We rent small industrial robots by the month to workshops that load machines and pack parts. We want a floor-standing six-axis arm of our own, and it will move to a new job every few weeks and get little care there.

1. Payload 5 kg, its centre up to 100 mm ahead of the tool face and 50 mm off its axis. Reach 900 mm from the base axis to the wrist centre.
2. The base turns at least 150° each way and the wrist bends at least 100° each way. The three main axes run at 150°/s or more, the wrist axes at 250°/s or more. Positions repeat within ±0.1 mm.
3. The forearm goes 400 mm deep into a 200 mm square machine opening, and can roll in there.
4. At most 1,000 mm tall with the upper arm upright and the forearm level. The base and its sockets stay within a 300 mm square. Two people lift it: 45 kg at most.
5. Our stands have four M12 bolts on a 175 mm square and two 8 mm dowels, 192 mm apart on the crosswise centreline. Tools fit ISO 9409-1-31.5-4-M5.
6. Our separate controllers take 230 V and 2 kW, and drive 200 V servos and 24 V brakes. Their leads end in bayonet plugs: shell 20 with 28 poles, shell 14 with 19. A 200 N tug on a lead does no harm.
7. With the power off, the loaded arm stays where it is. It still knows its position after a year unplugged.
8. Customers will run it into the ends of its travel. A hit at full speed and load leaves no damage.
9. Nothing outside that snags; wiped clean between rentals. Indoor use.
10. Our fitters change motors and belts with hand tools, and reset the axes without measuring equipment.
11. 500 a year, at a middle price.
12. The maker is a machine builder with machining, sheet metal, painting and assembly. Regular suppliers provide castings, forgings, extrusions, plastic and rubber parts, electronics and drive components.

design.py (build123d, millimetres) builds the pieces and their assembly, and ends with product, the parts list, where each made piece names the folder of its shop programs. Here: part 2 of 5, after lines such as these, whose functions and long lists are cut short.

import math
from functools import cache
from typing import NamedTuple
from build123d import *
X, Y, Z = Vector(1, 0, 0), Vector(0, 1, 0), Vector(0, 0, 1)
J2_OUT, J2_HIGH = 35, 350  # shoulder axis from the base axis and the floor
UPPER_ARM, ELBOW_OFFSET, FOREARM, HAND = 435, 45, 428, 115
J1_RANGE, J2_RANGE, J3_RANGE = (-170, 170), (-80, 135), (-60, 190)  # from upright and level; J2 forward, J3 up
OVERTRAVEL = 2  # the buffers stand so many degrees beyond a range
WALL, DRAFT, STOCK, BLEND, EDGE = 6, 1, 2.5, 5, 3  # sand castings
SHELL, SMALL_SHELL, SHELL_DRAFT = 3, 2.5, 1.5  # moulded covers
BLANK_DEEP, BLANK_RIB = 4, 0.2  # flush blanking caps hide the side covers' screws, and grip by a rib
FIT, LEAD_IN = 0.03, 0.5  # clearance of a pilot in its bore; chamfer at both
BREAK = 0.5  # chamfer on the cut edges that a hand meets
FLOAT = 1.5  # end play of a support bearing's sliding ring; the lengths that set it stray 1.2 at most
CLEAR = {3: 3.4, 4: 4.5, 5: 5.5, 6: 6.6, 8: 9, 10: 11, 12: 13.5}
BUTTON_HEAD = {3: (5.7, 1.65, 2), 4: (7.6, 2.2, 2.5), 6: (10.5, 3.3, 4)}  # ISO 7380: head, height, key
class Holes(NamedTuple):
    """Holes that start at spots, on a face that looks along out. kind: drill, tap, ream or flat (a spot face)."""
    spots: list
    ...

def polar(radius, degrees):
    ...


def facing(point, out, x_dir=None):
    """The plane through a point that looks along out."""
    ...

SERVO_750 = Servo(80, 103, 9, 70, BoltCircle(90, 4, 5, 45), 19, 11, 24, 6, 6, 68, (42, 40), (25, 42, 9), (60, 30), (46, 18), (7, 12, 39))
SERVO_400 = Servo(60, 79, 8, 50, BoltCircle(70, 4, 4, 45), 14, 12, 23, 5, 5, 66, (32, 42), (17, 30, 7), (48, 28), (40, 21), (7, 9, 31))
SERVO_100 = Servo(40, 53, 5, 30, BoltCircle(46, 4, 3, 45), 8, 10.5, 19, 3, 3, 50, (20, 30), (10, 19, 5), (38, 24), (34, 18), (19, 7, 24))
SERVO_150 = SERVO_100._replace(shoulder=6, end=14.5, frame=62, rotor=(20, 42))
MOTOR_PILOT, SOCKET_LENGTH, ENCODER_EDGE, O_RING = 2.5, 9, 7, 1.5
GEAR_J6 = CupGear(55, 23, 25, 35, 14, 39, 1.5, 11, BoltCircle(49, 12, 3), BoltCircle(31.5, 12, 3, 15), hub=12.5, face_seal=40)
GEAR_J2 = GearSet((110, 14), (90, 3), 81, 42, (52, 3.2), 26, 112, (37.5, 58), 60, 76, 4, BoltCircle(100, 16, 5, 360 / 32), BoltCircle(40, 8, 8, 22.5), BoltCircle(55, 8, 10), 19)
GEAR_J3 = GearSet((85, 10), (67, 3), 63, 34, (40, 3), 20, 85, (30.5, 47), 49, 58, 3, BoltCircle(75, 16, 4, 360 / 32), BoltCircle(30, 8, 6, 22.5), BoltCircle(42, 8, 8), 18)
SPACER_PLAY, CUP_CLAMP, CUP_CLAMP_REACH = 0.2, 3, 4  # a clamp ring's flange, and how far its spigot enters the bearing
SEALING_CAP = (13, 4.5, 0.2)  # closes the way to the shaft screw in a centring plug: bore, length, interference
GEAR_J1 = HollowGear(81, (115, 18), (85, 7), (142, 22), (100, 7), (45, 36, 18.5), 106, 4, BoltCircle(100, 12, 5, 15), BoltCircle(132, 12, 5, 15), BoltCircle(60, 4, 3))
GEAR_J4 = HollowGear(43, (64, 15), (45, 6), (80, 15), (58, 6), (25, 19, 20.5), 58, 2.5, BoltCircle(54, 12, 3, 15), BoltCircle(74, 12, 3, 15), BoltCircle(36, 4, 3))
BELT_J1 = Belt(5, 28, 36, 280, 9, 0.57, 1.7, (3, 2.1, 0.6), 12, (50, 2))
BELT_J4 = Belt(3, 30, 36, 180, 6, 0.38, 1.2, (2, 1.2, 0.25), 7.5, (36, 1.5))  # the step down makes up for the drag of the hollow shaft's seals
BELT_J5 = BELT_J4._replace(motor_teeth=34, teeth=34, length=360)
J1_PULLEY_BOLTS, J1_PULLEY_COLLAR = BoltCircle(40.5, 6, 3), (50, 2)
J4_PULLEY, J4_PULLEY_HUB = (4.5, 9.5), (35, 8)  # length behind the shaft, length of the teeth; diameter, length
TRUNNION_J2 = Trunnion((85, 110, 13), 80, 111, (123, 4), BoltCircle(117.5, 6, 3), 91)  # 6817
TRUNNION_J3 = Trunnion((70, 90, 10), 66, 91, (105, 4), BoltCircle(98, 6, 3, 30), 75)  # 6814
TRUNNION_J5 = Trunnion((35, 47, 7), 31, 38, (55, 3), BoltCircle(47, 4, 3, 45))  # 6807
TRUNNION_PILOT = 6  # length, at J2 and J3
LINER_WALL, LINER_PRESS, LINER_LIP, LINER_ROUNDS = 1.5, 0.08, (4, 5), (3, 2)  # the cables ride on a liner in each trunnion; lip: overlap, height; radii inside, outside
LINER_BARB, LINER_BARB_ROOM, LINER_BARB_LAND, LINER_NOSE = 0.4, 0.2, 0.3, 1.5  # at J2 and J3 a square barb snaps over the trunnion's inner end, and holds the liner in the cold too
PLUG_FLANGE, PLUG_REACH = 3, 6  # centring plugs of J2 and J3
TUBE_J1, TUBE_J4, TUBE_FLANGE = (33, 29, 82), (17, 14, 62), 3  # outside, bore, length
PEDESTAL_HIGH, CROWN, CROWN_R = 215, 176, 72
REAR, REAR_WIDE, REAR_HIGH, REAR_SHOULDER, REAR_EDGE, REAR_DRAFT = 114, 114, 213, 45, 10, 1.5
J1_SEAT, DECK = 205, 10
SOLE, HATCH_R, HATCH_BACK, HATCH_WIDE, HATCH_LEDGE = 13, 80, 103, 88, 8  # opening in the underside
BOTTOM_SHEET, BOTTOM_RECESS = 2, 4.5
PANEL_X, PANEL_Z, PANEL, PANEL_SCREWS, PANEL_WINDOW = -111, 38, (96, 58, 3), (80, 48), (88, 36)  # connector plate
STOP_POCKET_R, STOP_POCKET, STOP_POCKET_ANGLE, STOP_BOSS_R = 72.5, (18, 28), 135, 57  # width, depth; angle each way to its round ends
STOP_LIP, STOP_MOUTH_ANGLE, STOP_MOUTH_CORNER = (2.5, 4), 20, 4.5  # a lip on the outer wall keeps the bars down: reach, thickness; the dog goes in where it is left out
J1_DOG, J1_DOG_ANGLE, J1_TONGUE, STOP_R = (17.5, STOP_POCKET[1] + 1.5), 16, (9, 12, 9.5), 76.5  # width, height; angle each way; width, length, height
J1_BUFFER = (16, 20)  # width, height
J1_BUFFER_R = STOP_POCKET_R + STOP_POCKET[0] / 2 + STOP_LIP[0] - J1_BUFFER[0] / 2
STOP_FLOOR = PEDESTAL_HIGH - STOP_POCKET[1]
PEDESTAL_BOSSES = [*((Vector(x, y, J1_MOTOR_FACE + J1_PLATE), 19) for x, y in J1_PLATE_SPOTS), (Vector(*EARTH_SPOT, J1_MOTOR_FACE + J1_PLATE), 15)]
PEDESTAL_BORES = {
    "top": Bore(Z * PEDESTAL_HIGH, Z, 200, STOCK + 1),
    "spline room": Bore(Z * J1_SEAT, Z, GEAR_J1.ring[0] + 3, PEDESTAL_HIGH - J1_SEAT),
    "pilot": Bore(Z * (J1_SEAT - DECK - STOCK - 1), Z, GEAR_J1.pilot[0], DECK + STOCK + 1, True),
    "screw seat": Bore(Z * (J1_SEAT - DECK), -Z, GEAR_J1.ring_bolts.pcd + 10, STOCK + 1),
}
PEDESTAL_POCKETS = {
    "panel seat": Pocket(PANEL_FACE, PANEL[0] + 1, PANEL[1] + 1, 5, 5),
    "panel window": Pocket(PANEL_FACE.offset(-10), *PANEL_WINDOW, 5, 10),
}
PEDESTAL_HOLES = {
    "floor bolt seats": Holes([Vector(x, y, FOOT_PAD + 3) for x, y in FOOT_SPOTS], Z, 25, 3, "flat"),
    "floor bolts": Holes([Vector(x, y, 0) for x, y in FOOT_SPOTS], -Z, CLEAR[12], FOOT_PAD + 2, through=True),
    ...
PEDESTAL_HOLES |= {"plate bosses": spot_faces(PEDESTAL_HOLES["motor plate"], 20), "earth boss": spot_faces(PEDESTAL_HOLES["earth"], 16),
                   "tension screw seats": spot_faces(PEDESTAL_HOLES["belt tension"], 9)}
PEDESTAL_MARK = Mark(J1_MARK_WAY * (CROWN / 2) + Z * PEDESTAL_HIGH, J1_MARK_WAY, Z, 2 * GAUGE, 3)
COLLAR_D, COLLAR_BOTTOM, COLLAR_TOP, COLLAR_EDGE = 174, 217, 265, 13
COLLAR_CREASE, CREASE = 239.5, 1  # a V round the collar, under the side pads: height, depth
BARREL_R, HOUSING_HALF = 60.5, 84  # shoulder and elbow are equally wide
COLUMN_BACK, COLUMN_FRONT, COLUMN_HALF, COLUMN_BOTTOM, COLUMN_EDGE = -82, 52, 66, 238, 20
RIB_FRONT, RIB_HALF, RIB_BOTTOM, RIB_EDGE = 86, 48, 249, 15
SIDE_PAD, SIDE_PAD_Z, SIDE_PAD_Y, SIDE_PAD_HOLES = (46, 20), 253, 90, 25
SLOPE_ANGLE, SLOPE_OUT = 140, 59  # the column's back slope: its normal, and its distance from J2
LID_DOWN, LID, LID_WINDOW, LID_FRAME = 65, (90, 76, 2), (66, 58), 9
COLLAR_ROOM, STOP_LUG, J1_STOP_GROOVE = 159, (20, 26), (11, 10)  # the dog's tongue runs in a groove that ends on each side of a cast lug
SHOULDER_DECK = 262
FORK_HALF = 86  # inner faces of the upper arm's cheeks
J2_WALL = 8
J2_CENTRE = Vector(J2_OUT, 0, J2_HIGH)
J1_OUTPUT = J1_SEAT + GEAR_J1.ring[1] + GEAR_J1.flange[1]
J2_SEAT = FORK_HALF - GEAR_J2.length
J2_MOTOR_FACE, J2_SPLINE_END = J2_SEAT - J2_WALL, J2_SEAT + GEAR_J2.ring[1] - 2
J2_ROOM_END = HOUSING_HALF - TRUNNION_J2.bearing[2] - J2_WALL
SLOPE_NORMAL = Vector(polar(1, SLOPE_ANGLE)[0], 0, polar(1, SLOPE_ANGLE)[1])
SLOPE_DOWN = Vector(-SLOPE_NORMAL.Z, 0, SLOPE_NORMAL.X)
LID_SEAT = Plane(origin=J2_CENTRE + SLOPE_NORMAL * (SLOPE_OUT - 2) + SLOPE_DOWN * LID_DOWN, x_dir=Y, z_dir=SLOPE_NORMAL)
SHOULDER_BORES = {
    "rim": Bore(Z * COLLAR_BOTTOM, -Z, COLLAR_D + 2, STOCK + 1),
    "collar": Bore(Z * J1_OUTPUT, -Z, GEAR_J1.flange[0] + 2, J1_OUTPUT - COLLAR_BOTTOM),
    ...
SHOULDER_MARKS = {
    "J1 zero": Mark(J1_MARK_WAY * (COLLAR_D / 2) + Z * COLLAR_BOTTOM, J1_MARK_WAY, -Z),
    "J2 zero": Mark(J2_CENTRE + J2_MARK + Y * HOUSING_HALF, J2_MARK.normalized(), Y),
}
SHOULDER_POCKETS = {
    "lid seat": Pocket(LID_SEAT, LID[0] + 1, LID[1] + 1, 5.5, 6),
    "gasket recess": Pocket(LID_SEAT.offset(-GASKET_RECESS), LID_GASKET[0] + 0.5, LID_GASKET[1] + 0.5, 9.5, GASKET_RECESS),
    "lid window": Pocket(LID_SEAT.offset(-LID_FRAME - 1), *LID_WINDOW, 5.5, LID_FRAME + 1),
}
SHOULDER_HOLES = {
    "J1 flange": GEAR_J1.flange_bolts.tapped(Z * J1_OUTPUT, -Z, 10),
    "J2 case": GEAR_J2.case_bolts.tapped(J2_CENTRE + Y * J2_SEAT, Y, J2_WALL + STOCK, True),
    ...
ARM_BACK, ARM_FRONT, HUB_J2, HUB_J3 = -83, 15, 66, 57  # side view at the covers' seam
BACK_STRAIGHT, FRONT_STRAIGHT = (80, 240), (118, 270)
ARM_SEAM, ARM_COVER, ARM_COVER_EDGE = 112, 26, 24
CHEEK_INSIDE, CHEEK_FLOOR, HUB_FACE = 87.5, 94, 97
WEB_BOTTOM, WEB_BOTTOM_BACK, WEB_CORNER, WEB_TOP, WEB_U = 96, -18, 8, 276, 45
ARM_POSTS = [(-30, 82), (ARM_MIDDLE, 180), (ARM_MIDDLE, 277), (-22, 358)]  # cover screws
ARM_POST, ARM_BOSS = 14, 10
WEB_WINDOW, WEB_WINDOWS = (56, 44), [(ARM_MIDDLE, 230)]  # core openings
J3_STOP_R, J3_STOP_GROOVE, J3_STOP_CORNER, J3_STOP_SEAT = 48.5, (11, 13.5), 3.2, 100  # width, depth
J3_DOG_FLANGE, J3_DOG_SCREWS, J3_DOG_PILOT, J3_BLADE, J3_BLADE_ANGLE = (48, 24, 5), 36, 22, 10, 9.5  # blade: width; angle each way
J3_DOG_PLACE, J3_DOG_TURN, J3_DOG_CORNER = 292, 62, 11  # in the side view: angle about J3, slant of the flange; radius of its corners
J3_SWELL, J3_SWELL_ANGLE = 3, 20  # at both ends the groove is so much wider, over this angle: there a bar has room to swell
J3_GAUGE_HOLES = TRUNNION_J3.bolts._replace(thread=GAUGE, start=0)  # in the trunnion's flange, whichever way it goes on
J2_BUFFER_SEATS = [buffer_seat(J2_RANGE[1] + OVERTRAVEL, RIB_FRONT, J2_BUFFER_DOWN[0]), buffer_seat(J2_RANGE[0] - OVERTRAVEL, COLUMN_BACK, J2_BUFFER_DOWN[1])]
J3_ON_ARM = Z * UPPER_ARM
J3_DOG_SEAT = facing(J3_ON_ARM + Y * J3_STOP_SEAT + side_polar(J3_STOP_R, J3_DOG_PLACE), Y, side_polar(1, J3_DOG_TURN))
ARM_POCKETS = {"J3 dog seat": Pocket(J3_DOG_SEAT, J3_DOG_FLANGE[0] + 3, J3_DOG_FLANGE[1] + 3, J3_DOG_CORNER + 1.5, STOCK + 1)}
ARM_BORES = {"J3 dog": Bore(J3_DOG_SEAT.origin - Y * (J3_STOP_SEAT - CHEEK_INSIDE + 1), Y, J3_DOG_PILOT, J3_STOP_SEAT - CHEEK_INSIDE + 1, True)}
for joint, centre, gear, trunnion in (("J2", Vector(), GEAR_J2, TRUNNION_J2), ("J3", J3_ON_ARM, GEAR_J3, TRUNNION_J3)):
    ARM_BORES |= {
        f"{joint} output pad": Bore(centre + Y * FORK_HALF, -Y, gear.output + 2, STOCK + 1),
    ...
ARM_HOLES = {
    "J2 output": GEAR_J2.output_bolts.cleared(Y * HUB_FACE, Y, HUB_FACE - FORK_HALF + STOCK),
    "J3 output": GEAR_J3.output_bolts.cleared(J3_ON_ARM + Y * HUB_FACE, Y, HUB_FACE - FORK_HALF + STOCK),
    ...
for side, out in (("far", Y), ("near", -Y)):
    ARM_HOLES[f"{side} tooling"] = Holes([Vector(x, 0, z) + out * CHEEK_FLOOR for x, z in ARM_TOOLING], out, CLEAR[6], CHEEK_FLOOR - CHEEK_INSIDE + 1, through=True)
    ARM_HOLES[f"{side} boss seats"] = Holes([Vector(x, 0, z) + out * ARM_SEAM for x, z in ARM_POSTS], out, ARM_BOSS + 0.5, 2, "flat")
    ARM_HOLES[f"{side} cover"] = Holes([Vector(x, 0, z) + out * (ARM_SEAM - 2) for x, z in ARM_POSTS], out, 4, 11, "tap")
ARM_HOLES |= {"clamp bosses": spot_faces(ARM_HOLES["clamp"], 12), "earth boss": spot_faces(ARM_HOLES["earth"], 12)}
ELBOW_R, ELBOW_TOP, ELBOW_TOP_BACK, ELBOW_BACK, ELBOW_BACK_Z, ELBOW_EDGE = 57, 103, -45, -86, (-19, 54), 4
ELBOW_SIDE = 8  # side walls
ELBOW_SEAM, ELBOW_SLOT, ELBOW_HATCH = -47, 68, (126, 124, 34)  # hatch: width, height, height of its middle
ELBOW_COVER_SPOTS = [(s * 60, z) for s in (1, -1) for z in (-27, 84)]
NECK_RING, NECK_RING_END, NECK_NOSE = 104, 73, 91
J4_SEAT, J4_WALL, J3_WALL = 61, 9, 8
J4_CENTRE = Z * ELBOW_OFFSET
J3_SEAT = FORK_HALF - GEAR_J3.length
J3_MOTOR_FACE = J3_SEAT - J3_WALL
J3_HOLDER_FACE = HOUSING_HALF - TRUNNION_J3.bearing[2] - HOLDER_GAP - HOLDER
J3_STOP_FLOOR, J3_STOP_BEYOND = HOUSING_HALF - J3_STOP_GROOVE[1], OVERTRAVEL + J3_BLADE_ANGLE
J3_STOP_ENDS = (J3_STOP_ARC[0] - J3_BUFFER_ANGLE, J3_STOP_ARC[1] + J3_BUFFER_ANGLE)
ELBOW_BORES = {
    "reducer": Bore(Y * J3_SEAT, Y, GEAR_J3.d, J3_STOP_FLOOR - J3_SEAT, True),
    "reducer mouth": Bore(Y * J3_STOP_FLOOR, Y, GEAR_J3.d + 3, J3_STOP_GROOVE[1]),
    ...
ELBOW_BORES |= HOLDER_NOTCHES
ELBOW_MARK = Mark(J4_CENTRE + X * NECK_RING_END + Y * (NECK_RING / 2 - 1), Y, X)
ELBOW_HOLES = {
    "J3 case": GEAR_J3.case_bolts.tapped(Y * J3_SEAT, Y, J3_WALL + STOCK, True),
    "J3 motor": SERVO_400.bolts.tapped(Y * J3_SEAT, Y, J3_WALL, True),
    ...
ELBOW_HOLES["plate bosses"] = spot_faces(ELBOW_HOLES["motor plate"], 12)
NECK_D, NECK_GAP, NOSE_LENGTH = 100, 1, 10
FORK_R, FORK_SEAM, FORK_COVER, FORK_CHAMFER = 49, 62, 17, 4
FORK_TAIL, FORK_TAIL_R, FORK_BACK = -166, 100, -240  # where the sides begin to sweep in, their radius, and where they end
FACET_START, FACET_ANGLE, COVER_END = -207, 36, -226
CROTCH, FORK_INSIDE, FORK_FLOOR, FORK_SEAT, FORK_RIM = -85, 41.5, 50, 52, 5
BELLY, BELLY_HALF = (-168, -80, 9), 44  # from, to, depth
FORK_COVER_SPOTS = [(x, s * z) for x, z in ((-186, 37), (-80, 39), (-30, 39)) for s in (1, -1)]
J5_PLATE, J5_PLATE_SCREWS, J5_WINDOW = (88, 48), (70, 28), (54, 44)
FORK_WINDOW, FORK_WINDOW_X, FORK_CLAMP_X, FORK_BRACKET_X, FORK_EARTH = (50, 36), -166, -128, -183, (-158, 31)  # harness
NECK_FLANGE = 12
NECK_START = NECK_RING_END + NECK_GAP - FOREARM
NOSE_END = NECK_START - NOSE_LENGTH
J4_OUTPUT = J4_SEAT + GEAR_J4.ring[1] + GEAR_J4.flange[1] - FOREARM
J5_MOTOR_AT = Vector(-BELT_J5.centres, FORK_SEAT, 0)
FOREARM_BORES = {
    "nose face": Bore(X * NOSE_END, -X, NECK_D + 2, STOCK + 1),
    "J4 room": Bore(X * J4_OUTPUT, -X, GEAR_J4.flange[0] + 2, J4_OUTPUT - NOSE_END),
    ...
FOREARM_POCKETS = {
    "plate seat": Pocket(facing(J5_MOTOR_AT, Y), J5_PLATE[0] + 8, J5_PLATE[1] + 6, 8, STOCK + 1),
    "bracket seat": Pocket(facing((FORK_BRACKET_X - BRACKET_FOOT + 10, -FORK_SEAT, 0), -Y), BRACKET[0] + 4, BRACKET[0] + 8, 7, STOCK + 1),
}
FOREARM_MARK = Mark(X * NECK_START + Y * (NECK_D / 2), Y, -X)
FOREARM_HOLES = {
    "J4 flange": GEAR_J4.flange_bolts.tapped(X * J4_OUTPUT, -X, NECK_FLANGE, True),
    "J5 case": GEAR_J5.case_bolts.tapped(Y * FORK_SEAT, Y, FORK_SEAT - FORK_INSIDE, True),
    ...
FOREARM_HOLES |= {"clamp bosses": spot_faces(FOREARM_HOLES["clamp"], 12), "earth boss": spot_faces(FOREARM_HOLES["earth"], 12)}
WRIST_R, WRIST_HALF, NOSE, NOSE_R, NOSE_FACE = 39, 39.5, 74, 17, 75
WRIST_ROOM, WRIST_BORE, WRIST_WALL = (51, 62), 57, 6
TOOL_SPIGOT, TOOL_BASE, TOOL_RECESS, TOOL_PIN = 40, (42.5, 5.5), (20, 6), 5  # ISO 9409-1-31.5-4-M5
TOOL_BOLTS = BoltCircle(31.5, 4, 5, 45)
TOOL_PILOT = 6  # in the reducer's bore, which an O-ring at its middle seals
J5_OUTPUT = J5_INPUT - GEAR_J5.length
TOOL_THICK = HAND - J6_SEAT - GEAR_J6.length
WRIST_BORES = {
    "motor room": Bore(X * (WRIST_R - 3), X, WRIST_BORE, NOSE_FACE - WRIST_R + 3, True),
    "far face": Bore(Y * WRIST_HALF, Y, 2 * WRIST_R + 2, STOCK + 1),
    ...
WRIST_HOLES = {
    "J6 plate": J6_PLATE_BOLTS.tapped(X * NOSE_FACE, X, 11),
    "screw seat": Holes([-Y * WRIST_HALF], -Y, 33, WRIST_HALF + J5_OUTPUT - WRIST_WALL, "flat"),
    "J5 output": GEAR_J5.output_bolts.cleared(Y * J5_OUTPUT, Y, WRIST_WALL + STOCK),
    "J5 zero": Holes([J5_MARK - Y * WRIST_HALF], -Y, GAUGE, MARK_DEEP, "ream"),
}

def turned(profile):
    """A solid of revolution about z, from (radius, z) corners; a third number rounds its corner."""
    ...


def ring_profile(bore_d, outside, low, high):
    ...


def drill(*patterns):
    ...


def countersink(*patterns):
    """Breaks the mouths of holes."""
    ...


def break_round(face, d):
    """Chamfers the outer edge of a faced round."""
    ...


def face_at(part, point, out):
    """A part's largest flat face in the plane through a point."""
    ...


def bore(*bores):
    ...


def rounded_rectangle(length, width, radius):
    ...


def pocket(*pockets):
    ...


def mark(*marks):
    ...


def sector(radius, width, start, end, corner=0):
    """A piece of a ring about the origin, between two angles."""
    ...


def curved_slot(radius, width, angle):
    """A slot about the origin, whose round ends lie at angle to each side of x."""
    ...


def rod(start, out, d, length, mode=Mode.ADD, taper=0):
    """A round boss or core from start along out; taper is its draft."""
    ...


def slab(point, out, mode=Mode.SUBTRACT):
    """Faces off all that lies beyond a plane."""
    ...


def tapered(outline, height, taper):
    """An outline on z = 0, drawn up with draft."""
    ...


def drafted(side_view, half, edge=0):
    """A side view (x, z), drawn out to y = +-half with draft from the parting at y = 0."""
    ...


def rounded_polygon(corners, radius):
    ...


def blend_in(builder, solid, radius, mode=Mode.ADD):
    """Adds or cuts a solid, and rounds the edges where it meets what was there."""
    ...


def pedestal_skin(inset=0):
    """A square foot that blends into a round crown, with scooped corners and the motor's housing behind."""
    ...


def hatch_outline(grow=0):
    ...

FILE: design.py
@cache
def pedestal_room():
    with BuildPart() as room:
        add(pedestal_skin(WALL))
        slab(Z * SOLE, -Z)
        slab(Z * (PEDESTAL_HIGH - WALL - 1), Z)
        rod(Z * (J1_SEAT - DECK + 1), Z, PEDESTAL_BORES["spline room"].d + 2 * WALL, 20, Mode.SUBTRACT, -2)
        extrude(Pos(0, 0, PEDESTAL_HIGH) * sector(STOP_BOSS_R + 20, 40, -STOP_POCKET_ANGLE - 12, STOP_POCKET_ANGLE + 12, 4), STOP_POCKET[1] + WALL, dir=-Z, mode=Mode.SUBTRACT)
        rod(Z * (J1_SEAT - DECK - STOCK), Z, PEDESTAL_BORES["screw seat"].d - 2, 5, Mode.SUBTRACT)
        for spot, d in PEDESTAL_BOSSES:
            rod(Vector(spot.X, spot.Y, PEDESTAL_HIGH), -Z, d, PEDESTAL_HIGH - spot.Z + STOCK, Mode.SUBTRACT, 2)
        with Locations((-HATCH_BACK, 0, 0)):  # wall behind the connector plate
            Box(20, REAR_WIDE, 2 * PANEL_Z - 6, align=(Align.MAX, Align.CENTER, Align.MIN), mode=Mode.SUBTRACT)
        extrude(Plane.XY.offset(-STOCK - 1) * hatch_outline(-0.2), SOLE + STOCK + 2)
        rod(Z * (J1_SEAT - DECK - 5), Z, GEAR_J1.pilot[0] - 2 * STOCK, 30)
        rod(Z * (J1_SEAT + STOCK), Z, PEDESTAL_BORES["spline room"].d - 2 * STOCK, 15)
    return room.part


@cache
def pedestal_casting():
    with BuildPart() as part:
        add(pedestal_skin())
        add(pedestal_room(), mode=Mode.SUBTRACT)
    return part.part


def j1_stop_pocket():
    return Pos(0, 0, STOP_FLOOR) * curved_slot(STOP_POCKET_R, STOP_POCKET[0], STOP_POCKET_ANGLE)


def j1_stop_mouth():
    return Pos(0, 0, STOP_FLOOR) * sector(J1_BUFFER_R, J1_BUFFER[0], -STOP_MOUTH_ANGLE, STOP_MOUTH_ANGLE, STOP_MOUTH_CORNER)


def make_pedestal():
    with BuildPart() as part:
        add(pedestal_casting())
        slab(Vector(), -Z)
        extrude(hatch_outline(HATCH_LEDGE), BOTTOM_RECESS, mode=Mode.SUBTRACT)
        bore(*PEDESTAL_BORES.values())
        chamfer(face_at(part, Vector(), -Z).edges() + face_at(part, Z * PEDESTAL_HIGH, Z).outer_wire().edges(), BREAK)
        pocket(*PEDESTAL_POCKETS.values())
        for outline in (j1_stop_pocket(), j1_stop_mouth()):
            extrude(outline, STOP_POCKET[1], dir=Z, mode=Mode.SUBTRACT)
        extrude(Pos(0, 0, STOP_FLOOR) * curved_slot(J1_BUFFER_R, J1_BUFFER[0], STOP_POCKET_ANGLE), STOP_POCKET[1] - STOP_LIP[1], dir=Z, mode=Mode.SUBTRACT)
        drill(*PEDESTAL_HOLES.values())
        countersink(PEDESTAL_HOLES["floor bolts"], PEDESTAL_HOLES["floor dowels"])
        mark(PEDESTAL_MARK)
    return part.part


# ================================================================ shoulder
def column(inset):
    """The pillow between collar and barrel: upright behind, then sloping up to the barrel."""
    top = J2_CENTRE + SLOPE_NORMAL * SLOPE_OUT - SLOPE_DOWN * 6
    knee = top + SLOPE_DOWN * ((COLUMN_BACK - top.X) / SLOPE_DOWN.X)
    with BuildSketch() as side:
        add(rounded_polygon([(COLUMN_BACK, COLUMN_BOTTOM), (COLUMN_FRONT, COLUMN_BOTTOM), (COLUMN_FRONT, top.Z), (top.X, top.Z), (knee.X, knee.Z)], COLUMN_EDGE + 3))
        if inset:
            offset(amount=-inset)
    return drafted(side.sketch, COLUMN_HALF - inset, COLUMN_EDGE - inset)


def front_rib(inset):
    with BuildPart() as part:
        add(drafted(rounded_polygon([(0, RIB_BOTTOM), (RIB_FRONT - inset, RIB_BOTTOM), (RIB_FRONT - inset, J2_HIGH), (0, J2_HIGH)], 0), RIB_HALF - inset))
        fillet([e for e in part.edges().filter_by(Axis.Z) if e.center().X > J2_OUT and abs(e.center().Y) > 1], RIB_EDGE - inset)
    return part.part


@cache
def shoulder_skin():
    with BuildPart() as part:
        with BuildSketch(Plane.XZ) as collar:
            crease = [(COLLAR_D / 2 - CREASE * (k == 0), COLLAR_CREASE + k * CREASE) for k in (-1, 0, 1)]
            Polygon((0, COLLAR_BOTTOM - STOCK), (COLLAR_D / 2, COLLAR_BOTTOM - STOCK), *crease, (COLLAR_D / 2, COLLAR_TOP - 3), (0, COLLAR_TOP + 12), align=None)
            fillet(collar.vertices().group_by(Axis.X)[-1].sort_by(Axis.Y)[-1], COLLAR_EDGE)
        revolve(axis=Axis.Z)
        with BuildPart(mode=Mode.PRIVATE) as pillow:
            add(column(0))
            blend_in(pillow, front_rib(0), BLEND)
        blend_in(part, pillow.part, BLEND - 1)
        with BuildSketch(mode=Mode.PRIVATE) as barrel:
            with Locations((J2_OUT, J2_HIGH)):
                Circle(BARREL_R + HOUSING_HALF * math.tan(math.radians(DRAFT)))
        blend_in(part, drafted(barrel.sketch, HOUSING_HALF + STOCK), BLEND)
        with BuildSketch(mode=Mode.PRIVATE) as pad:
            with Locations((0, SIDE_PAD_Z)):
                SlotOverall(SIDE_PAD[0] + 3, SIDE_PAD[1] + 3)
        add(drafted(pad.sketch, SIDE_PAD_Y, 2))
    return part.part


@cache
def shoulder_room():
    with BuildPart() as room:
        add(column(WALL))
        add(front_rib(WALL))
        slab(Z * SHOULDER_DECK, -Z)
        rod(J2_CENTRE - Y * J2_ROOM_END, Y, 2 * (BARREL_R - WALL) + 1, J2_ROOM_END + J2_MOTOR_FACE + 1)
        tube = GEAR_J2.d / 2 + WALL  # motor wall and the reducer's tube
        add(facing(J2_CENTRE + Y * (J2_MOTOR_FACE + 1), Y) * turned([(0, 0), (tube - WALL, 0), (tube, J2_WALL), (tube, 60), (0, 60)]), mode=Mode.SUBTRACT)
        rod(J2_CENTRE + Y * (J2_MOTOR_FACE - STOCK), Y, SERVO_750.across, WALL, Mode.SUBTRACT)
        extrude(LID_SEAT.offset(-LID_FRAME) * rounded_rectangle(LID[0] + 2, LID[1], 6), LID_FRAME + 2, mode=Mode.SUBTRACT)  # frame of the lid
        extrude(LID_SEAT.offset(-LID_FRAME - 1) * rounded_rectangle(LID_WINDOW[0] - 2 * STOCK, LID_WINDOW[1] - 2 * STOCK, 6), LID_FRAME - 1)
        rod(J2_CENTRE, -Y, SHOULDER_BORES["motor way"].d - 2 * STOCK, HOUSING_HALF + STOCK + 1)
        rod(J2_CENTRE, Y, SERVO_750.pilot - 2 * STOCK, HOUSING_HALF)
        rod(J2_CENTRE + Y * (J2_SEAT + STOCK), Y, GEAR_J2.d - 2 * STOCK, HOUSING_HALF - J2_SEAT + 1)
        rod(Z * (SHOULDER_DECK + 1), -Z, GEAR_J1.boss[0] - 2 * STOCK, 30)
        rod(Z * (J1_OUTPUT - STOCK), -Z, COLLAR_ROOM, J1_OUTPUT - COLLAR_BOTTOM + 1)
        lug = STOCK + 1 - (SHOULDER_BORES["collar"].d + STOP_LUG[0]) / 2
        extrude(Pos(lug, 0, J1_OUTPUT) * rounded_rectangle(*STOP_LUG, 3), COLLAR_BOTTOM - J1_OUTPUT - 2 * STOCK, mode=Mode.SUBTRACT)
    return room.part


def j1_stop_groove():
    end = J1_RANGE[1] + OVERTRAVEL + math.degrees((J1_TONGUE[1] - J1_STOP_GROOVE[0]) / 2 / STOP_R)
    return Pos(0, 0, COLLAR_BOTTOM) * curved_slot(STOP_R, J1_STOP_GROOVE[0], end)


@cache
def shoulder_casting():
    with BuildPart() as part:
        add(shoulder_skin())
        add(shoulder_room(), mode=Mode.SUBTRACT)
    return part.part


def make_shoulder():
    with BuildPart() as part:
        add(shoulder_casting())
        bore(*SHOULDER_BORES.values())
        for name, d in (("rim", COLLAR_D), ("far face", 2 * BARREL_R), ("near face", 2 * BARREL_R)):
            break_round(SHOULDER_BORES[name], d)
        extrude(j1_stop_groove(), J1_STOP_GROOVE[1], dir=Z, mode=Mode.SUBTRACT)
        pocket(*SHOULDER_POCKETS.values())
        drill(*SHOULDER_HOLES.values())
        countersink(SHOULDER_HOLES["far pad"], SHOULDER_HOLES["near pad"])
        mark(*SHOULDER_MARKS.values())
    return part.part


# ================================================================ upper arm
def sweep_to_hub(x, z, hub_z, hub_r):
    """Where an arc that leaves an upright line at (x, z) runs tangent into a hub."""
    side = math.copysign(1, x)
    radius = ((z - hub_z) ** 2 + x * x - hub_r ** 2) / (2 * (hub_r - abs(x)))
    toward = Vector(x + side * radius, z - hub_z).normalized() * math.copysign(hub_r, radius)
    return toward.X, hub_z + toward.Y


def arm_outline(grow=0):
    """The arm's side view: a straight back and front, swept into the two hubs."""
    with BuildSketch() as sketch:
        with BuildLine():
            ends = []
            for x, (low, high) in ((ARM_BACK, BACK_STRAIGHT), (ARM_FRONT, FRONT_STRAIGHT)):
                ends.append((sweep_to_hub(x, low, 0, HUB_J2), sweep_to_hub(x, high, UPPER_ARM, HUB_J3)))
                Line((x, low), (x, high))
                TangentArc((x, low), ends[-1][0], tangent=(0, -1))
                TangentArc((x, high), ends[-1][1], tangent=(0, 1))
            ThreePointArc(ends[0][0], (0, -HUB_J2), ends[1][0])
            ThreePointArc(ends[0][1], (0, UPPER_ARM + HUB_J3), ends[1][1])
        make_face()
        if grow:
            offset(amount=grow)
    return sketch.sketch


def lower_notch(grow=0):
    """The gap between the cheeks in which the shoulder turns; its roof has the seats of the two buffers."""
    front, back = J2_BUFFER_SEATS
    nose = front.origin - front.y_dir * ((front.origin.Z - WEB_BOTTOM) / front.y_dir.Z)
    ahead, inner, outer = front.origin + front.y_dir * 60, back.origin + back.y_dir * 21, back.origin - back.y_dir * 9
    corners = [(-140, -110), (110, -110), (110, ahead.Z), (ahead.X, ahead.Z), (nose.X, WEB_BOTTOM), (WEB_BOTTOM_BACK, WEB_BOTTOM), (inner.X, inner.Z), (outer.X, outer.Z), (-140, outer.Z)]
    with BuildPart() as part:
        with BuildSketch(Plane.XZ):
            add(rounded_polygon(corners, WEB_CORNER))
            if grow:
                offset(amount=grow)
        extrude(amount=CHEEK_INSIDE + grow, both=True)
        fillet(part.edges().filter_by(Plane.XZ), WALL + grow)
    return part.part


def upper_notch(grow=0):
    """The U between the cheeks in which the elbow turns."""
    with BuildPart() as part:
        with BuildSketch(Plane.YZ):
            with Locations((0, WEB_TOP - grow)):
                RectangleRounded(2 * (CHEEK_INSIDE + grow), 330, WEB_U + grow, align=(Align.CENTER, Align.MIN))
        extrude(amount=140, both=True)
    return part.part


@cache
def arm_skin():
    return drafted(arm_outline(ARM_SEAM * math.tan(math.radians(DRAFT))), ARM_SEAM + STOCK)


@cache
def arm_room():
    """The hollow of the web, the tray in each cheek, and the cored holes."""
    with BuildPart() as room:
        extrude(Plane.XZ * arm_outline(1 - WALL), CHEEK_INSIDE, both=True)
        add([lower_notch(WALL), upper_notch(WALL)], mode=Mode.SUBTRACT)
        for holes in (ARM_HOLES["front buffer"], ARM_HOLES["back buffer"]):
            for spot in holes.spots:
                rod(spot, -holes.out, 12, holes.depth, Mode.SUBTRACT)
        for out in (Y, -Y):
            with BuildPart(mode=Mode.PRIVATE) as tray:
                extrude(Plane.XZ.offset(-out.Y * CHEEK_FLOOR) * arm_outline(-WALL), ARM_SEAM + STOCK + 1 - CHEEK_FLOOR, dir=out)
                fillet(tray.faces().sort_by(Axis((0, 0, 0), out))[0].edges(), 3)
                for x, z in ARM_POSTS:
                    rod(Vector(x, 0, z) + out * FORK_HALF, out, ARM_POST + 3, 32, Mode.SUBTRACT, 2)
                for joint in ("J2", "J3"):
                    seat = ARM_BORES[f"{joint} plug seat" if out == Y else f"{joint} trunnion seat"]
                    rod(seat.floor + out * STOCK, -out, seat.d - 2, 10, Mode.SUBTRACT)
                if out == Y:
                    length, width, _ = J3_DOG_FLANGE  # the dog's boss runs into the rim
                    extrude(J3_DOG_SEAT.offset(STOCK) * (Pos(0, width / 2) * rounded_rectangle(length, 2 * width, J3_DOG_CORNER)), -12, mode=Mode.SUBTRACT)
                else:
                    for spot in ARM_HOLES["clamp"].spots + ARM_HOLES["earth"].spots:
                        rod(spot + out * STOCK, -out, 11, 15, Mode.SUBTRACT)
            add(tray.part)
        with BuildSketch(Plane.XZ):
            with Locations(*WEB_WINDOWS):
                RectangleRounded(*WEB_WINDOW, 15)
        extrude(amount=CHEEK_FLOOR + 1, both=True)
        for joint in ("J2", "J3"):
            for b in (ARM_BORES[f"{joint} plug"], ARM_BORES[f"{joint} trunnion"]):
                rod(b.floor - b.out * 2, b.out, b.d - 2 * STOCK, 25)
    return room.part


@cache
def arm_casting():
    with BuildPart() as part:
        add(arm_skin())
        for notch in (lower_notch(), upper_notch()):
            blend_in(part, notch, EDGE, Mode.SUBTRACT)
        for centre, gear in ((Vector(), GEAR_J2), (J3_ON_ARM, GEAR_J3)):  # pads for the reducers' outputs
            rod(centre + Y * (FORK_HALF - STOCK), Y, gear.output, 8)
        add(arm_room(), mode=Mode.SUBTRACT)
    return part.part


def make_upper_arm():
    with BuildPart() as part:
        add(arm_casting())
        for out in (Y, -Y):
            slab(out * ARM_SEAM, out)
        pocket(*ARM_POCKETS.values())
        bore(*ARM_BORES.values())
        drill(*ARM_HOLES.values())
    return part.part


# ================================================================ elbow
def elbow_outline(grow=0):
    """Flat top, chamfered back, round belly."""
    corner = Vector(ELBOW_BACK, ELBOW_BACK_Z[0])
    touch = polar(ELBOW_R, math.degrees(math.atan2(corner.Y, corner.X) + math.acos(ELBOW_R / corner.length)))
    corners = [(ELBOW_R, ELBOW_TOP), (ELBOW_TOP_BACK, ELBOW_TOP), (ELBOW_BACK, ELBOW_BACK_Z[1]), (ELBOW_BACK, ELBOW_BACK_Z[0])]
    with BuildSketch() as sketch:
        with BuildLine():
            Polyline((ELBOW_R, 0), *corners, touch)
            ThreePointArc(touch, (0, -ELBOW_R), (ELBOW_R, 0))
        make_face()
        fillet([v for v in sketch.vertices() if v.Y > 1 or v.X < ELBOW_BACK + 1], WALL + 4)
        if grow:
            offset(amount=grow)
    return sketch.sketch


@cache
def elbow_skin():
    with BuildPart() as part:
        add(drafted(elbow_outline(HOUSING_HALF * math.tan(math.radians(DRAFT))), HOUSING_HALF + STOCK, ELBOW_EDGE + STOCK))
        blend_in(part, facing(J4_CENTRE, X) * turned(ring_profile(0, NECK_RING, ELBOW_R - 4, NECK_RING_END + STOCK)), EDGE)
    return part.part


def j3_motor_wall():
    """With the reducer's tube, and the metal under the stop groove."""
    with BuildPart() as part:
        rod(Y * (J3_MOTOR_FACE - STOCK), Y, SERVO_400.across + 3, WALL)
        rod(Y * (J3_MOTOR_FACE + 1), Y, GEAR_J3.d + 2 * WALL, 50)
        rod(Y * (J3_STOP_FLOOR - WALL), Y, 2 * ELBOW_R + 2, 20)
        with Locations(Y * (J3_STOP_FLOOR - WALL)):  # behind the buffers it runs on into the front wall
            Box(ELBOW_R, 20, J3_STOP_R + J3_STOP_GROOVE[0] / 2 + J3_SWELL + WALL, align=Align.MIN)
    return part.part

@cache
def elbow_room():
    width, height, middle = ELBOW_HATCH
    with BuildPart() as room:
        extrude(Plane.XZ * elbow_outline(1 - WALL), HOUSING_HALF - ELBOW_SIDE, both=True)
        fillet(room.edges().filter_by(Plane.XZ), 4)
        with Locations((ELBOW_SEAM + WALL, 0, 0)):  # frame of the hatch
            Box(WALL + STOCK, 2 * HOUSING_HALF, 260, align=(Align.MAX, Align.CENTER, Align.CENTER), mode=Mode.SUBTRACT)
        rod(-Y * J3_HOLDER_FACE, -Y, 2 * ELBOW_R - 8, 20, Mode.SUBTRACT)  # boss of the bearing
        add(j3_motor_wall(), mode=Mode.SUBTRACT)
        rod(ELBOW_BORES["screw seat"].floor - X * STOCK, X, ELBOW_BORES["screw seat"].d - 2, 10, Mode.SUBTRACT)
        for spot in ELBOW_HOLES["motor plate"].spots:
            rod(spot - X * STOCK, X, 11, 30, Mode.SUBTRACT, -2)
        with BuildPart(mode=Mode.PRIVATE) as hatch:
            extrude(facing((ELBOW_SEAM - STOCK - 1, 0, middle), X) * rounded_rectangle(width, height, 10), WALL + STOCK + 2)
            add(j3_motor_wall(), mode=Mode.SUBTRACT)
        add(hatch.part)
        for spot in ELBOW_HOLES["cover"].spots:
            rod(spot, X, 10, 12, Mode.SUBTRACT)
        with Locations((ELBOW_SEAM - STOCK, 0, middle)):
            Box(60, 2 * (ELBOW_SLOT - STOCK), 190, align=(Align.MAX, Align.CENTER, Align.CENTER))
        rod(Vector(), -Y, ELBOW_BORES["motor way"].d - 2 * STOCK, HOUSING_HALF + STOCK + 1)
        rod(Vector(), Y, SERVO_400.pilot - 2 * STOCK, HOUSING_HALF)
        rod(Y * (J3_SEAT + STOCK), Y, GEAR_J3.d - 2 * STOCK, HOUSING_HALF - J3_SEAT + 1)
        rod(J4_CENTRE + X * (ELBOW_R - 12), X, GEAR_J4.pilot[0] - 2 * STOCK, 25)
        rod(J4_CENTRE + X * (J4_SEAT + STOCK), X, ELBOW_BORES["ring"].d - 2 * STOCK, NECK_RING_END - J4_SEAT + 1)
    return room.part


@cache
def elbow_casting():
    with BuildPart() as part:
        add(elbow_skin())
        add(elbow_room(), mode=Mode.SUBTRACT)
    return part.part


def j3_stop_groove():
    return Plane.XZ.offset(-HOUSING_HALF) * sector(J3_STOP_R, J3_STOP_GROOVE[0], *J3_STOP_ENDS, J3_STOP_CORNER)


def j3_swell_rooms():
    starts = (J3_STOP_ENDS[0], J3_STOP_ENDS[1] - J3_SWELL_ANGLE)
    return [Plane.XZ.offset(-HOUSING_HALF) * sector(J3_STOP_R + J3_SWELL, J3_STOP_GROOVE[0], start, start + J3_SWELL_ANGLE, J3_STOP_CORNER) for start in starts]


def make_elbow_housing():
    with BuildPart() as part:
        add(elbow_casting())
        for out in (Y, -Y):
            slab(out * HOUSING_HALF, out)
        with Locations((ELBOW_SEAM, 0, 0)):
            Box(60, 2 * ELBOW_SLOT, 260, align=(Align.MAX, Align.CENTER, Align.CENTER), mode=Mode.SUBTRACT)
        for out in (Y, -Y):
            chamfer(face_at(part, out * ELBOW_SLOT, -out).outer_wire().edges().sort_by(Axis.X)[:-1], BREAK)
        for outline in (j3_stop_groove(), *j3_swell_rooms()):
            extrude(outline, J3_STOP_GROOVE[1], dir=-Y, mode=Mode.SUBTRACT)
        bore(*ELBOW_BORES.values())
        break_round(ELBOW_BORES["ring face"], NECK_RING)
        drill(*ELBOW_HOLES.values())
        mark(ELBOW_MARK)
    return part.part


# ================================================================ forearm
def fork_outline(grow=0, back=FORK_BACK):
    """The oblong side view of the fork and its covers."""
    r = FORK_R + grow
    end = FORK_R - FORK_TAIL_R + math.sqrt((FORK_TAIL_R + grow) ** 2 - (FORK_TAIL - back) ** 2)
    with BuildSketch() as sketch:
        with BuildLine():
            for side in (1, -1):
                Line((0, side * r), (FORK_TAIL, side * r))
                TangentArc((FORK_TAIL, side * r), (back, side * end), tangent=(-1, 0))
            Line((back, end), (back, -end))
            ThreePointArc((0, -r), (r, 0), (0, r))
        make_face()
        fillet(sketch.vertices().group_by(Axis.X)[0], 12 + grow)
    return sketch.sketch


def facet(side, inset=0):
    """Slants the back end of the fork or a cover down toward the neck."""
    lean, rise = polar(1, 90 + FACET_ANGLE)
    out = Vector(lean, side * rise, 0)
    slab(Vector(FACET_START, side * (FORK_SEAM + FORK_COVER), 0) - out * inset, out)


def fork_gap(grow=0):
    with BuildPart() as part:
        with BuildSketch():
            with Locations((CROTCH - grow, 0)):
                RectangleRounded(190, 2 * (FORK_INSIDE + grow), 10 + grow, align=(Align.MIN, Align.CENTER))
        extrude(amount=80, both=True)
    return part.part


def belly(inset):
    start, end, depth = BELLY
    with BuildSketch() as side:
        with BuildLine():
            ThreePointArc((start, inset - FORK_R + 1), ((start + end) / 2, inset - FORK_R - depth), (end, inset - FORK_R + 1))
            Polyline((end, inset - FORK_R + 1), (end, -20), (start, -20), (start, inset - FORK_R + 1))
        make_face()
    return drafted(side.sketch, BELLY_HALF - inset)


@cache
def forearm_skin():
    with BuildPart() as part:
        add(drafted(fork_outline(FORK_SEAM * math.tan(math.radians(DRAFT)) + 0.3), FORK_SEAM + STOCK))
        for side in (1, -1):
            facet(side)
        blend_in(part, belly(0), BLEND)
        rod(X * (NOSE_END - STOCK), X, NECK_D, BELLY[0] - NOSE_END + STOCK)
    return part.part


@cache
def forearm_room():
    with BuildPart() as room:
        extrude(Plane.XZ * fork_outline(1 - WALL, FORK_BACK + 12), FORK_INSIDE + 1, both=True)
        fillet(room.edges().filter_by(Plane.XZ), 4)
        add(belly(WALL))
        slab(X * (CROTCH - WALL), X)
        rod(X * (J4_OUTPUT + NECK_FLANGE), X, NECK_D - 2 * WALL - 1, BELLY[0] - 2 - J4_OUTPUT - NECK_FLANGE)
        rod(X * NOSE_END, X, GEAR_J4.boss[0] - 2 * STOCK, 45)
        rod(X * (J4_OUTPUT - STOCK), -X, FOREARM_BORES["J4 room"].d - 2 * STOCK, J4_OUTPUT - NOSE_END + 1)
        for out in (Y, -Y):
            with BuildPart(mode=Mode.PRIVATE) as tray:
                extrude(Plane.XZ.offset(-out.Y * FORK_FLOOR) * fork_outline(-FORK_RIM, COVER_END + FORK_RIM), FORK_SEAM + STOCK + 1 - FORK_FLOOR, dir=out)
                fillet(tray.faces().sort_by(Axis((0, 0, 0), out))[0].edges(), 2)
                for x, z in FORK_COVER_SPOTS:
                    rod(Vector(x, 0, z) + out * FORK_INSIDE, out, 12, 30, Mode.SUBTRACT)
                seat = FOREARM_BORES["reducer seat" if out == Y else "stub seat"]
                rod(seat.floor + out * STOCK, -out, seat.d - 2, 10, Mode.SUBTRACT)
                if out == Y:
                    extrude(facing(J5_MOTOR_AT + Y * STOCK, -Y) * rounded_rectangle(J5_PLATE[0] + 6, J5_PLATE[1] + 4, 7), 10, mode=Mode.SUBTRACT)
                else:
                    for spot in FOREARM_HOLES["clamp"].spots + FOREARM_HOLES["earth"].spots:
                        rod(spot + out * STOCK, -out, 11, 15, Mode.SUBTRACT)
                    seat = FOREARM_POCKETS["bracket seat"]
                    extrude(seat.floor.offset(STOCK) * rounded_rectangle(seat.length - 2, seat.width - 2, 6), -10, mode=Mode.SUBTRACT)
            add(tray.part)
        extrude(facing(J5_MOTOR_AT - X * 1.5 - Y * 12, Y) * rounded_rectangle(*J5_WINDOW, 6), 18)
        extrude(facing((FORK_WINDOW_X, -FORK_INSIDE, 0), -Y) * rounded_rectangle(*FORK_WINDOW, 5), 14)
        for b in (FOREARM_BORES["reducer"], FOREARM_BORES["stub"]):
            rod(b.floor, b.out, b.d - 2 * STOCK, 18)
    return room.part


@cache
def forearm_casting():
    with BuildPart() as part:
        add(forearm_skin())
        blend_in(part, fork_gap(), EDGE, Mode.SUBTRACT)
        add(forearm_room(), mode=Mode.SUBTRACT)
    return part.part


def make_forearm():
    with BuildPart() as part:
        add(forearm_casting())
        for out in (Y, -Y):
            slab(out * FORK_SEAM, out)
        add(facing(X * NECK_START, -X) * turned([(NECK_NOSE / 2, 0), (NECK_D, 0), (NECK_D, 20), (NECK_NOSE / 2, 20)]), mode=Mode.SUBTRACT)
        bore(*FOREARM_BORES.values())
        pocket(*FOREARM_POCKETS.values())
        drill(*FOREARM_HOLES.values())
        mark(FOREARM_MARK)
    return part.part


# ================================================================ wrist
@cache
def wrist_skin():
    with BuildSketch() as barrel:
        Circle(WRIST_R + 0.7)
    with BuildPart() as part:
        add(drafted(rounded_polygon([(0, -NOSE / 2 - 0.3), (NOSE_FACE + STOCK + 1, -NOSE / 2 - 0.3), (NOSE_FACE + STOCK + 1, NOSE / 2 + 0.3), (0, NOSE / 2 + 0.3)], 0), NOSE / 2))
        fillet([e for e in part.edges().filter_by(Axis.X) if abs(e.center().Y) > 1], NOSE_R)
        add(drafted(barrel.sketch, WRIST_HALF + STOCK))
    return part.part


@cache
def wrist_room():
    wide, high = WRIST_ROOM
    with BuildPart() as room:
        with BuildSketch(Plane.XZ):
            with Locations((6, 0)):
                SlotCenterToCenter(15, high)
            with Locations((WRIST_R / 2, 0)):
                Rectangle(WRIST_R, high)
        extrude(amount=wide / 2, both=True)
        fillet(room.edges().filter_by(Plane.XZ), 6)
        rod(Y * (J5_OUTPUT - WRIST_WALL - 2), Y, WRIST_HOLES["screw seat"].d - 1, 6, Mode.SUBTRACT)
        rod(X * (WRIST_R - 8), X, WRIST_BORE - 2 * STOCK - 2, NOSE_FACE)
        rod(Vector(), -Y, WRIST_HOLES["screw seat"].d - 2 * STOCK, WRIST_HALF + STOCK + 1)
        rod(Y * (J5_OUTPUT + 2 + STOCK), Y, WRIST_BORES["reducer room"].d - 2 * STOCK, 10)
    return room.part


@cache
def wrist_casting():
    with BuildPart() as part:
        add(wrist_skin())
        add(wrist_room(), mode=Mode.SUBTRACT)
    return part.part


def make_wrist_body():
    with BuildPart() as part:
        add(wrist_casting())
        slab(X * NOSE_FACE, X)
        bore(*WRIST_BORES.values())
        drill(*WRIST_HOLES.values())
    return part.part


# ================================================================ moulded covers: z is the pull, the rim lies on z = 0
BOSS_SLOPE = math.tan(math.radians(0.7))


def screw_well(thread):
    """Radius at the floor and depth of the well that takes a screw's head and its cap."""
    head, height, _ = BUTTON_HEAD[thread]
    return head / 2 + 0.4, height + 0.3 + BLANK_DEEP


def screw_boss(spot, bottom, top, thread, inner):
    """A tube from the link up to the shell, with the head's well; inner is the room that it stands in."""
    r, (well, deep) = CLEAR[thread] / 2, screw_well(thread)
    seat = top - deep
    with Locations((*spot, 0)):
        add(turned([(0, bottom), (r + 2.5, bottom), (r + 2.5 + (seat - 3 - bottom) * BOSS_SLOPE, seat - 3), (well + 1.8, seat - 1.5), (well + 1.9, inner + 0.5), (0, inner + 0.5)]))
        add(turned([(0, bottom - 1), (r + (seat - bottom + 1) * BOSS_SLOPE, bottom - 1), (r, seat), (well, seat), (well + (deep + 1) * BOSS_SLOPE, top + 1), (0, top + 1)]), mode=Mode.SUBTRACT)


def arm_cover_body(inset):
    with BuildPart() as part:
        add(tapered(arm_outline(-inset), ARM_COVER - inset, SHELL_DRAFT))
        fillet(part.faces().sort_by(Axis.Z)[-1].edges(), ARM_COVER_EDGE - inset)
    return part.part


@cache
def make_near_arm_cover():
    with BuildPart() as part:
        add(arm_cover_body(0))
        add(arm_cover_body(SHELL), mode=Mode.SUBTRACT)
        for spot in ARM_POSTS:
            screw_boss(spot, -2, ARM_COVER, 4, ARM_COVER - SHELL)
    return part.part


def make_far_arm_cover():
    with BuildPart() as part:
        add(make_near_arm_cover().mirror(Plane.YZ))
    return part.part


def fork_cover_body(inset):
    with BuildPart() as part:
        add(tapered(fork_outline(-inset, COVER_END + inset), FORK_COVER - inset, SHELL_DRAFT))
        chamfer(part.faces().sort_by(Axis.Z)[-1].edges(), FORK_CHAMFER - 0.6 * inset)
        lean, rise = polar(1, 90 + FACET_ANGLE)
        slab(Vector(FACET_START - lean * inset, 0, FORK_COVER - rise * inset), Vector(lean, 0, rise))
    return part.part


def make_forearm_cover():
    with BuildPart() as part:
        add(fork_cover_body(0))
        add(fork_cover_body(SMALL_SHELL), mode=Mode.SUBTRACT)
        for spot in FORK_COVER_SPOTS:
            screw_boss(spot, 0, FORK_COVER, 3, FORK_COVER - SMALL_SHELL)
    return part.part


def elbow_cover_body(inset):
    with BuildPart() as part:
        extrude(Plane.XZ * elbow_outline(0.7 - inset), ELBOW_SLOT, both=True)
        slab(X * ELBOW_SEAM, X)
        for hand in (1, -1):
            lean, rise = polar(1, 90 + SHELL_DRAFT)
            slab(Vector(ELBOW_SEAM, hand * (ELBOW_SLOT - 0.4 - inset), 0), Vector(lean, hand * rise, 0))
    return part.part


def make_elbow_cover():
    """Built in the elbow's frame: it is pulled along -x."""
    with BuildPart() as part:
        add(elbow_cover_body(0))
        with BuildPart(mode=Mode.PRIVATE) as room:
            add(elbow_cover_body(SMALL_SHELL))
            fillet([e for e in room.edges() if abs(e.center().Y) > 1 and e.center().X < ELBOW_SEAM - 0.01], SMALL_SHELL / 2)
            for spot in ELBOW_HOLES["cover"].spots:
                rod(spot + X, -X, 11, 40, Mode.SUBTRACT, -1)
        add(room.part, mode=Mode.SUBTRACT)
        for spot in ELBOW_HOLES["cover"].spots:
            rod(spot + X, -X, CLEAR[3], 6, Mode.SUBTRACT)
            rod(spot - X * SHELL, -X, BUTTON_HEAD[3][0] + 0.8, 40, Mode.SUBTRACT, -1)
    return part.part


def elbow_plug(z):
    """Fills a well of the elbow cover, from the screw's head to the sloping face; built in the elbow's frame, at y = 0."""
    with BuildPart() as part:
        rod(Vector(ELBOW_SEAM - SHELL - 2, 0, z), -X, BUTTON_HEAD[3][0] + 1.2, 40, taper=-1)
        add(elbow_cover_body(0), mode=Mode.INTERSECT)
    return part.part


def make_lower_elbow_plug():
    return elbow_plug(ELBOW_COVER_SPOTS[0][1])


def make_upper_elbow_plug():
    return elbow_plug(ELBOW_COVER_SPOTS[1][1])


# ================================================================ turned pieces: (radius, z) corners, and their holes
def tip(d, z):
    """The chamfered end of a spigot that points up."""
    return [(d / 2, z - LEAD_IN), (d / 2 - LEAD_IN, z)]


def mouth(d, z, way):
    """The chamfered mouth of a bore; way is 1 at the upper end and -1 at the lower."""
    return [(d / 2 + LEAD_IN, z), (d / 2, z - way * LEAD_IN)][::way] if d else [(0, z)]


def pin_profile(bore_d, flange, steps, catch=False):
    """A flange under z = 0, and spigots (diameter, length) on top of it; the bore's upper edge stays square if a barb catches on it."""
    d, thick = flange
    corners, z = [*mouth(bore_d, -thick, -1), (d / 2 - LEAD_IN, -thick), (d / 2, LEAD_IN - thick), (d / 2, 0)], 0
    for d, length in steps:
        corners += [(d / 2, z), *tip(d, z + length)]
        z += length
    return corners + ([(bore_d / 2, z)] if catch else mouth(bore_d, z, 1))


def trunnion_profile(trunnion, through):
    if trunnion.abutment:
        steps = [(trunnion.pilot - FIT, TRUNNION_PILOT), (trunnion.abutment, through - TRUNNION_PILOT), (trunnion.journal, trunnion.bearing[2])]
    else:
        steps = [(trunnion.pilot - FIT, through - FLOAT), (trunnion.journal, trunnion.bearing[2] + FLOAT)]
    return pin_profile(trunnion.bore, trunnion.flange, steps, catch=bool(trunnion.abutment))


def liner_profile(trunnion, through):
    """Its lip lies under z = 0, on the trunnion's flange."""
    inside, outside, length = trunnion.bore - 2 * LINER_WALL, trunnion.bore + LINER_PRESS, trunnion.flange[1] + through + trunnion.bearing[2]
    lip, high = trunnion.bore / 2 + LINER_LIP[0], LINER_LIP[1]
    end = tip(outside, length)
    if trunnion.abutment:
        root, length = length + LINER_BARB_ROOM, length + LINER_NOSE
        end = [(outside / 2, root), (outside / 2 + LINER_BARB, root), (outside / 2 + LINER_BARB, root + LINER_BARB_LAND), (outside / 2 - LEAD_IN / 2, length)]
    return [(inside / 2, -high, LINER_ROUNDS[0]), (lip, -high, LINER_ROUNDS[1]), (lip, 0), (outside / 2, 0), *end, *mouth(inside, length, 1)]


def plug_profile(gear):
    return pin_profile(SEALING_CAP[0], (gear.output - 2, PLUG_FLANGE), [(gear.bore - FIT, HUB_FACE - FORK_HALF + PLUG_REACH)])


def cup_clamp_profile(gear):
    """Spreads the screws' load over the flexspline's boss, and centres it on the bearing."""
    return pin_profile(SEALING_CAP[0], (gear.boss[0], CUP_CLAMP), [(gear.bore - FIT, gear.boss[1] + CUP_CLAMP_REACH)])


def spacer_length(gear):
    return gear.outer[0] - gear.ring[1]


def spacer_profile(gear):
    """From the circular spline on z = 0 to the bearing, whose face closes the O-ring's groove."""
    inside, outside, length, groove = gear.pilot[0] + 0.5, gear.d - SPACER_PLAY, spacer_length(gear), gear.d - 1.6 * O_RING
    return [*mouth(inside, 0, -1), (outside / 2 - LEAD_IN, 0), (outside / 2, LEAD_IN), (outside / 2, length - 1.4 * O_RING), (groove / 2, length - 1.4 * O_RING), (groove / 2, length), *mouth(inside, length, 1)]


def tube_profile(gear, tube):
    return pin_profile(tube[1], (gear.tube_bolts.pcd + 10, TUBE_FLANGE), [(tube[0], tube[2])])


def motor_pulley_profile(belt, servo):
    (rim, thick), end = belt.rim, belt.rim[1] + belt.face
    return [*mouth(servo.shaft, 0, -1), (rim / 2, 0), (rim / 2, thick), (belt.motor.tip, thick), (belt.motor.tip, end), *mouth(servo.shaft, end, 1)]


J1_PULLEY_LENGTH = BELT_J1.rim[1] + BELT_J1.face
J4_PULLEY_LENGTH = J4_PULLEY[1] + J4_PULLEY_HUB[1]
SMALL_PULLEY_LENGTH = BELT_J4.rim[1] + BELT_J4.face
GEAR_SETS = {"J2": GEAR_J2, "J3": GEAR_J3}
PROFILES = {
    "J2 trunnion": trunnion_profile(TRUNNION_J2, HUB_FACE - HOUSING_HALF),
    "J3 trunnion": trunnion_profile(TRUNNION_J3, HUB_FACE - HOUSING_HALF),
    "Wrist stub": trunnion_profile(TRUNNION_J5, FORK_SEAT - WRIST_HALF),
    "J2 liner": liner_profile(TRUNNION_J2, HUB_FACE - HOUSING_HALF),
    "J3 liner": liner_profile(TRUNNION_J3, HUB_FACE - HOUSING_HALF),
    "Wrist liner": liner_profile(TRUNNION_J5, FORK_SEAT - WRIST_HALF),
    "J2 centring plug": plug_profile(GEAR_J2),
    "J3 centring plug": plug_profile(GEAR_J3),
    "J2 flexspline clamp": cup_clamp_profile(GEAR_J2),
    "J3 flexspline clamp": cup_clamp_profile(GEAR_J3),
    "J2 gear spacer": spacer_profile(GEAR_J2),
    "J3 gear spacer": spacer_profile(GEAR_J3),
    "J1 cable tube": tube_profile(GEAR_J1, TUBE_J1),
    "J4 cable tube": tube_profile(GEAR_J4, TUBE_J4),
    "J1 motor pulley": motor_pulley_profile(BELT_J1, SERVO_750),
    "J4 motor pulley": motor_pulley_profile(BELT_J4, SERVO_150),
    "Small pulley": motor_pulley_profile(BELT_J5, SERVO_100),
    "J1 reducer pulley": [*mouth(TUBE_J1[0] + 2, 0, -1), (BELT_J1.tip, 0), (BELT_J1.tip, J1_PULLEY_LENGTH), (J1_PULLEY_COLLAR[0] / 2, J1_PULLEY_LENGTH),
                          (J1_PULLEY_COLLAR[0] / 2, J1_PULLEY_LENGTH + J1_PULLEY_COLLAR[1]), *mouth(GEAR_J1.shaft[0], J1_PULLEY_LENGTH + J1_PULLEY_COLLAR[1], 1),
                          (GEAR_J1.shaft[0] / 2, J1_PULLEY_LENGTH), (TUBE_J1[0] / 2 + 1, J1_PULLEY_LENGTH)],
    "J4 reducer pulley": [*mouth(GEAR_J4.shaft[1], 0, -1), (BELT_J4.tip, 0), (BELT_J4.tip, J4_PULLEY[1]), (J4_PULLEY_HUB[0] / 2, J4_PULLEY[1]), *tip(J4_PULLEY_HUB[0], J4_PULLEY_LENGTH),
                          *mouth(GEAR_J4.shaft[0], J4_PULLEY_LENGTH, 1), (GEAR_J4.shaft[0] / 2, J4_PULLEY[0]), (GEAR_J4.shaft[1] / 2, J4_PULLEY[0])],
    "Tool flange": [(0, -TOOL_PILOT), ((GEAR_J6.bore - FIT) / 2 - LEAD_IN, -TOOL_PILOT), ((GEAR_J6.bore - FIT) / 2, LEAD_IN - TOOL_PILOT), ((GEAR_J6.bore - FIT) / 2, 0), (TOOL_BASE[0] / 2 - BREAK, 0),
                    (TOOL_BASE[0] / 2, BREAK), *tip(*TOOL_BASE), (TOOL_SPIGOT / 2, TOOL_BASE[1]), *tip(TOOL_SPIGOT, TOOL_THICK), *mouth(TOOL_RECESS[0], TOOL_THICK, 1),
                    (TOOL_RECESS[0] / 2, TOOL_THICK - TOOL_RECESS[1]), (0, TOOL_THICK - TOOL_RECESS[1])],
}
TOOL_GROOVE = (GEAR_J6.bore - 1.6 * O_RING, -TOOL_PILOT / 2 - 0.7 * O_RING, -TOOL_PILOT / 2 + 0.7 * O_RING)  # root diameter, from z, to z
TOOL_SCREW_SPOTS = [p for k, p in enumerate(GEAR_J6.output_bolts.spots(Z * TOOL_THICK, Z)) if k in (2, 3, 5, 6, 8, 9)]
TURNED_HOLES = {
    **{name: {"screws": t.bolts.cleared(-Z * t.flange[1], -Z, t.flange[1])} for name, t in (("J2 trunnion", TRUNNION_J2), ("J3 trunnion", TRUNNION_J3), ("Wrist stub", TRUNNION_J5))},
    **{f"{joint} centring plug": {"screws": gear.output_bolts.cleared(-Z * PLUG_FLANGE, -Z, PLUG_FLANGE)} for joint, gear in GEAR_SETS.items()},
    **{f"{joint} flexspline clamp": {"screws": gear.cup_bolts.cleared(-Z * CUP_CLAMP, -Z, CUP_CLAMP)} for joint, gear in GEAR_SETS.items()},
    **{f"{joint} gear spacer": {"screws": gear.case_bolts.cleared(Vector(), -Z, spacer_length(gear))} for joint, gear in GEAR_SETS.items()},
    **{f"{joint} cable tube": {"screws": gear.tube_bolts.cleared(-Z * TUBE_FLANGE, -Z, TUBE_FLANGE)} for joint, gear in (("J1", GEAR_J1), ("J4", GEAR_J4))},
    "J1 reducer pulley": {"screws": J1_PULLEY_BOLTS.cleared(Vector(), -Z, J1_PULLEY_LENGTH)},
    "J4 reducer pulley": {f"set screw {k + 1}": Holes([out * J4_PULLEY_HUB[0] / 2 + Z * (J4_PULLEY_LENGTH - 4)], out, 3, 6, "tap", True) for k, out in enumerate((X, Y))},
    "Tool flange": {
        "tool screws": TOOL_BOLTS.tapped(Z * TOOL_THICK, Z, TOOL_THICK, True),
        "pin": Holes([Vector(TOOL_BOLTS.pcd / 2, 0, TOOL_THICK)], Z, TOOL_PIN, TOOL_THICK, "ream", True),
        "screws": Holes(TOOL_SCREW_SPOTS, Z, CLEAR[3], TOOL_THICK, through=True),
        "counterbores": Holes(TOOL_SCREW_SPOTS, Z, 6, 3.5, "flat"),
    },
}
TURNED_HOLES["J3 trunnion"]["gauge"] = J3_GAUGE_HOLES.cleared(-Z * TRUNNION_J3.flange[1], -Z, TRUNNION_J3.flange[1])
PULLEY_TEETH = {  # belt, from z, to z
    "J1 motor pulley": (BELT_J1.motor, BELT_J1.rim[1], J1_PULLEY_LENGTH),
    "J1 reducer pulley": (BELT_J1, 0, J1_PULLEY_LENGTH),
    "J4 motor pulley": (BELT_J4.motor, BELT_J4.rim[1], SMALL_PULLEY_LENGTH),
    "Small pulley": (BELT_J5, BELT_J5.rim[1], SMALL_PULLEY_LENGTH),
    "J4 reducer pulley": (BELT_J4, 0, J4_PULLEY[1]),
}
KEYED = {"J1 motor pulley": SERVO_750, "J4 motor pulley": SERVO_150, "Small pulley": SERVO_100}


def trunnion_fits(trunnion, through):
    return [(trunnion.pilot - FIT, TRUNNION_PILOT / 2, "js6"), (trunnion.journal, through + trunnion.bearing[2] / 2, "js6"), (trunnion.bore, through, "H7")]
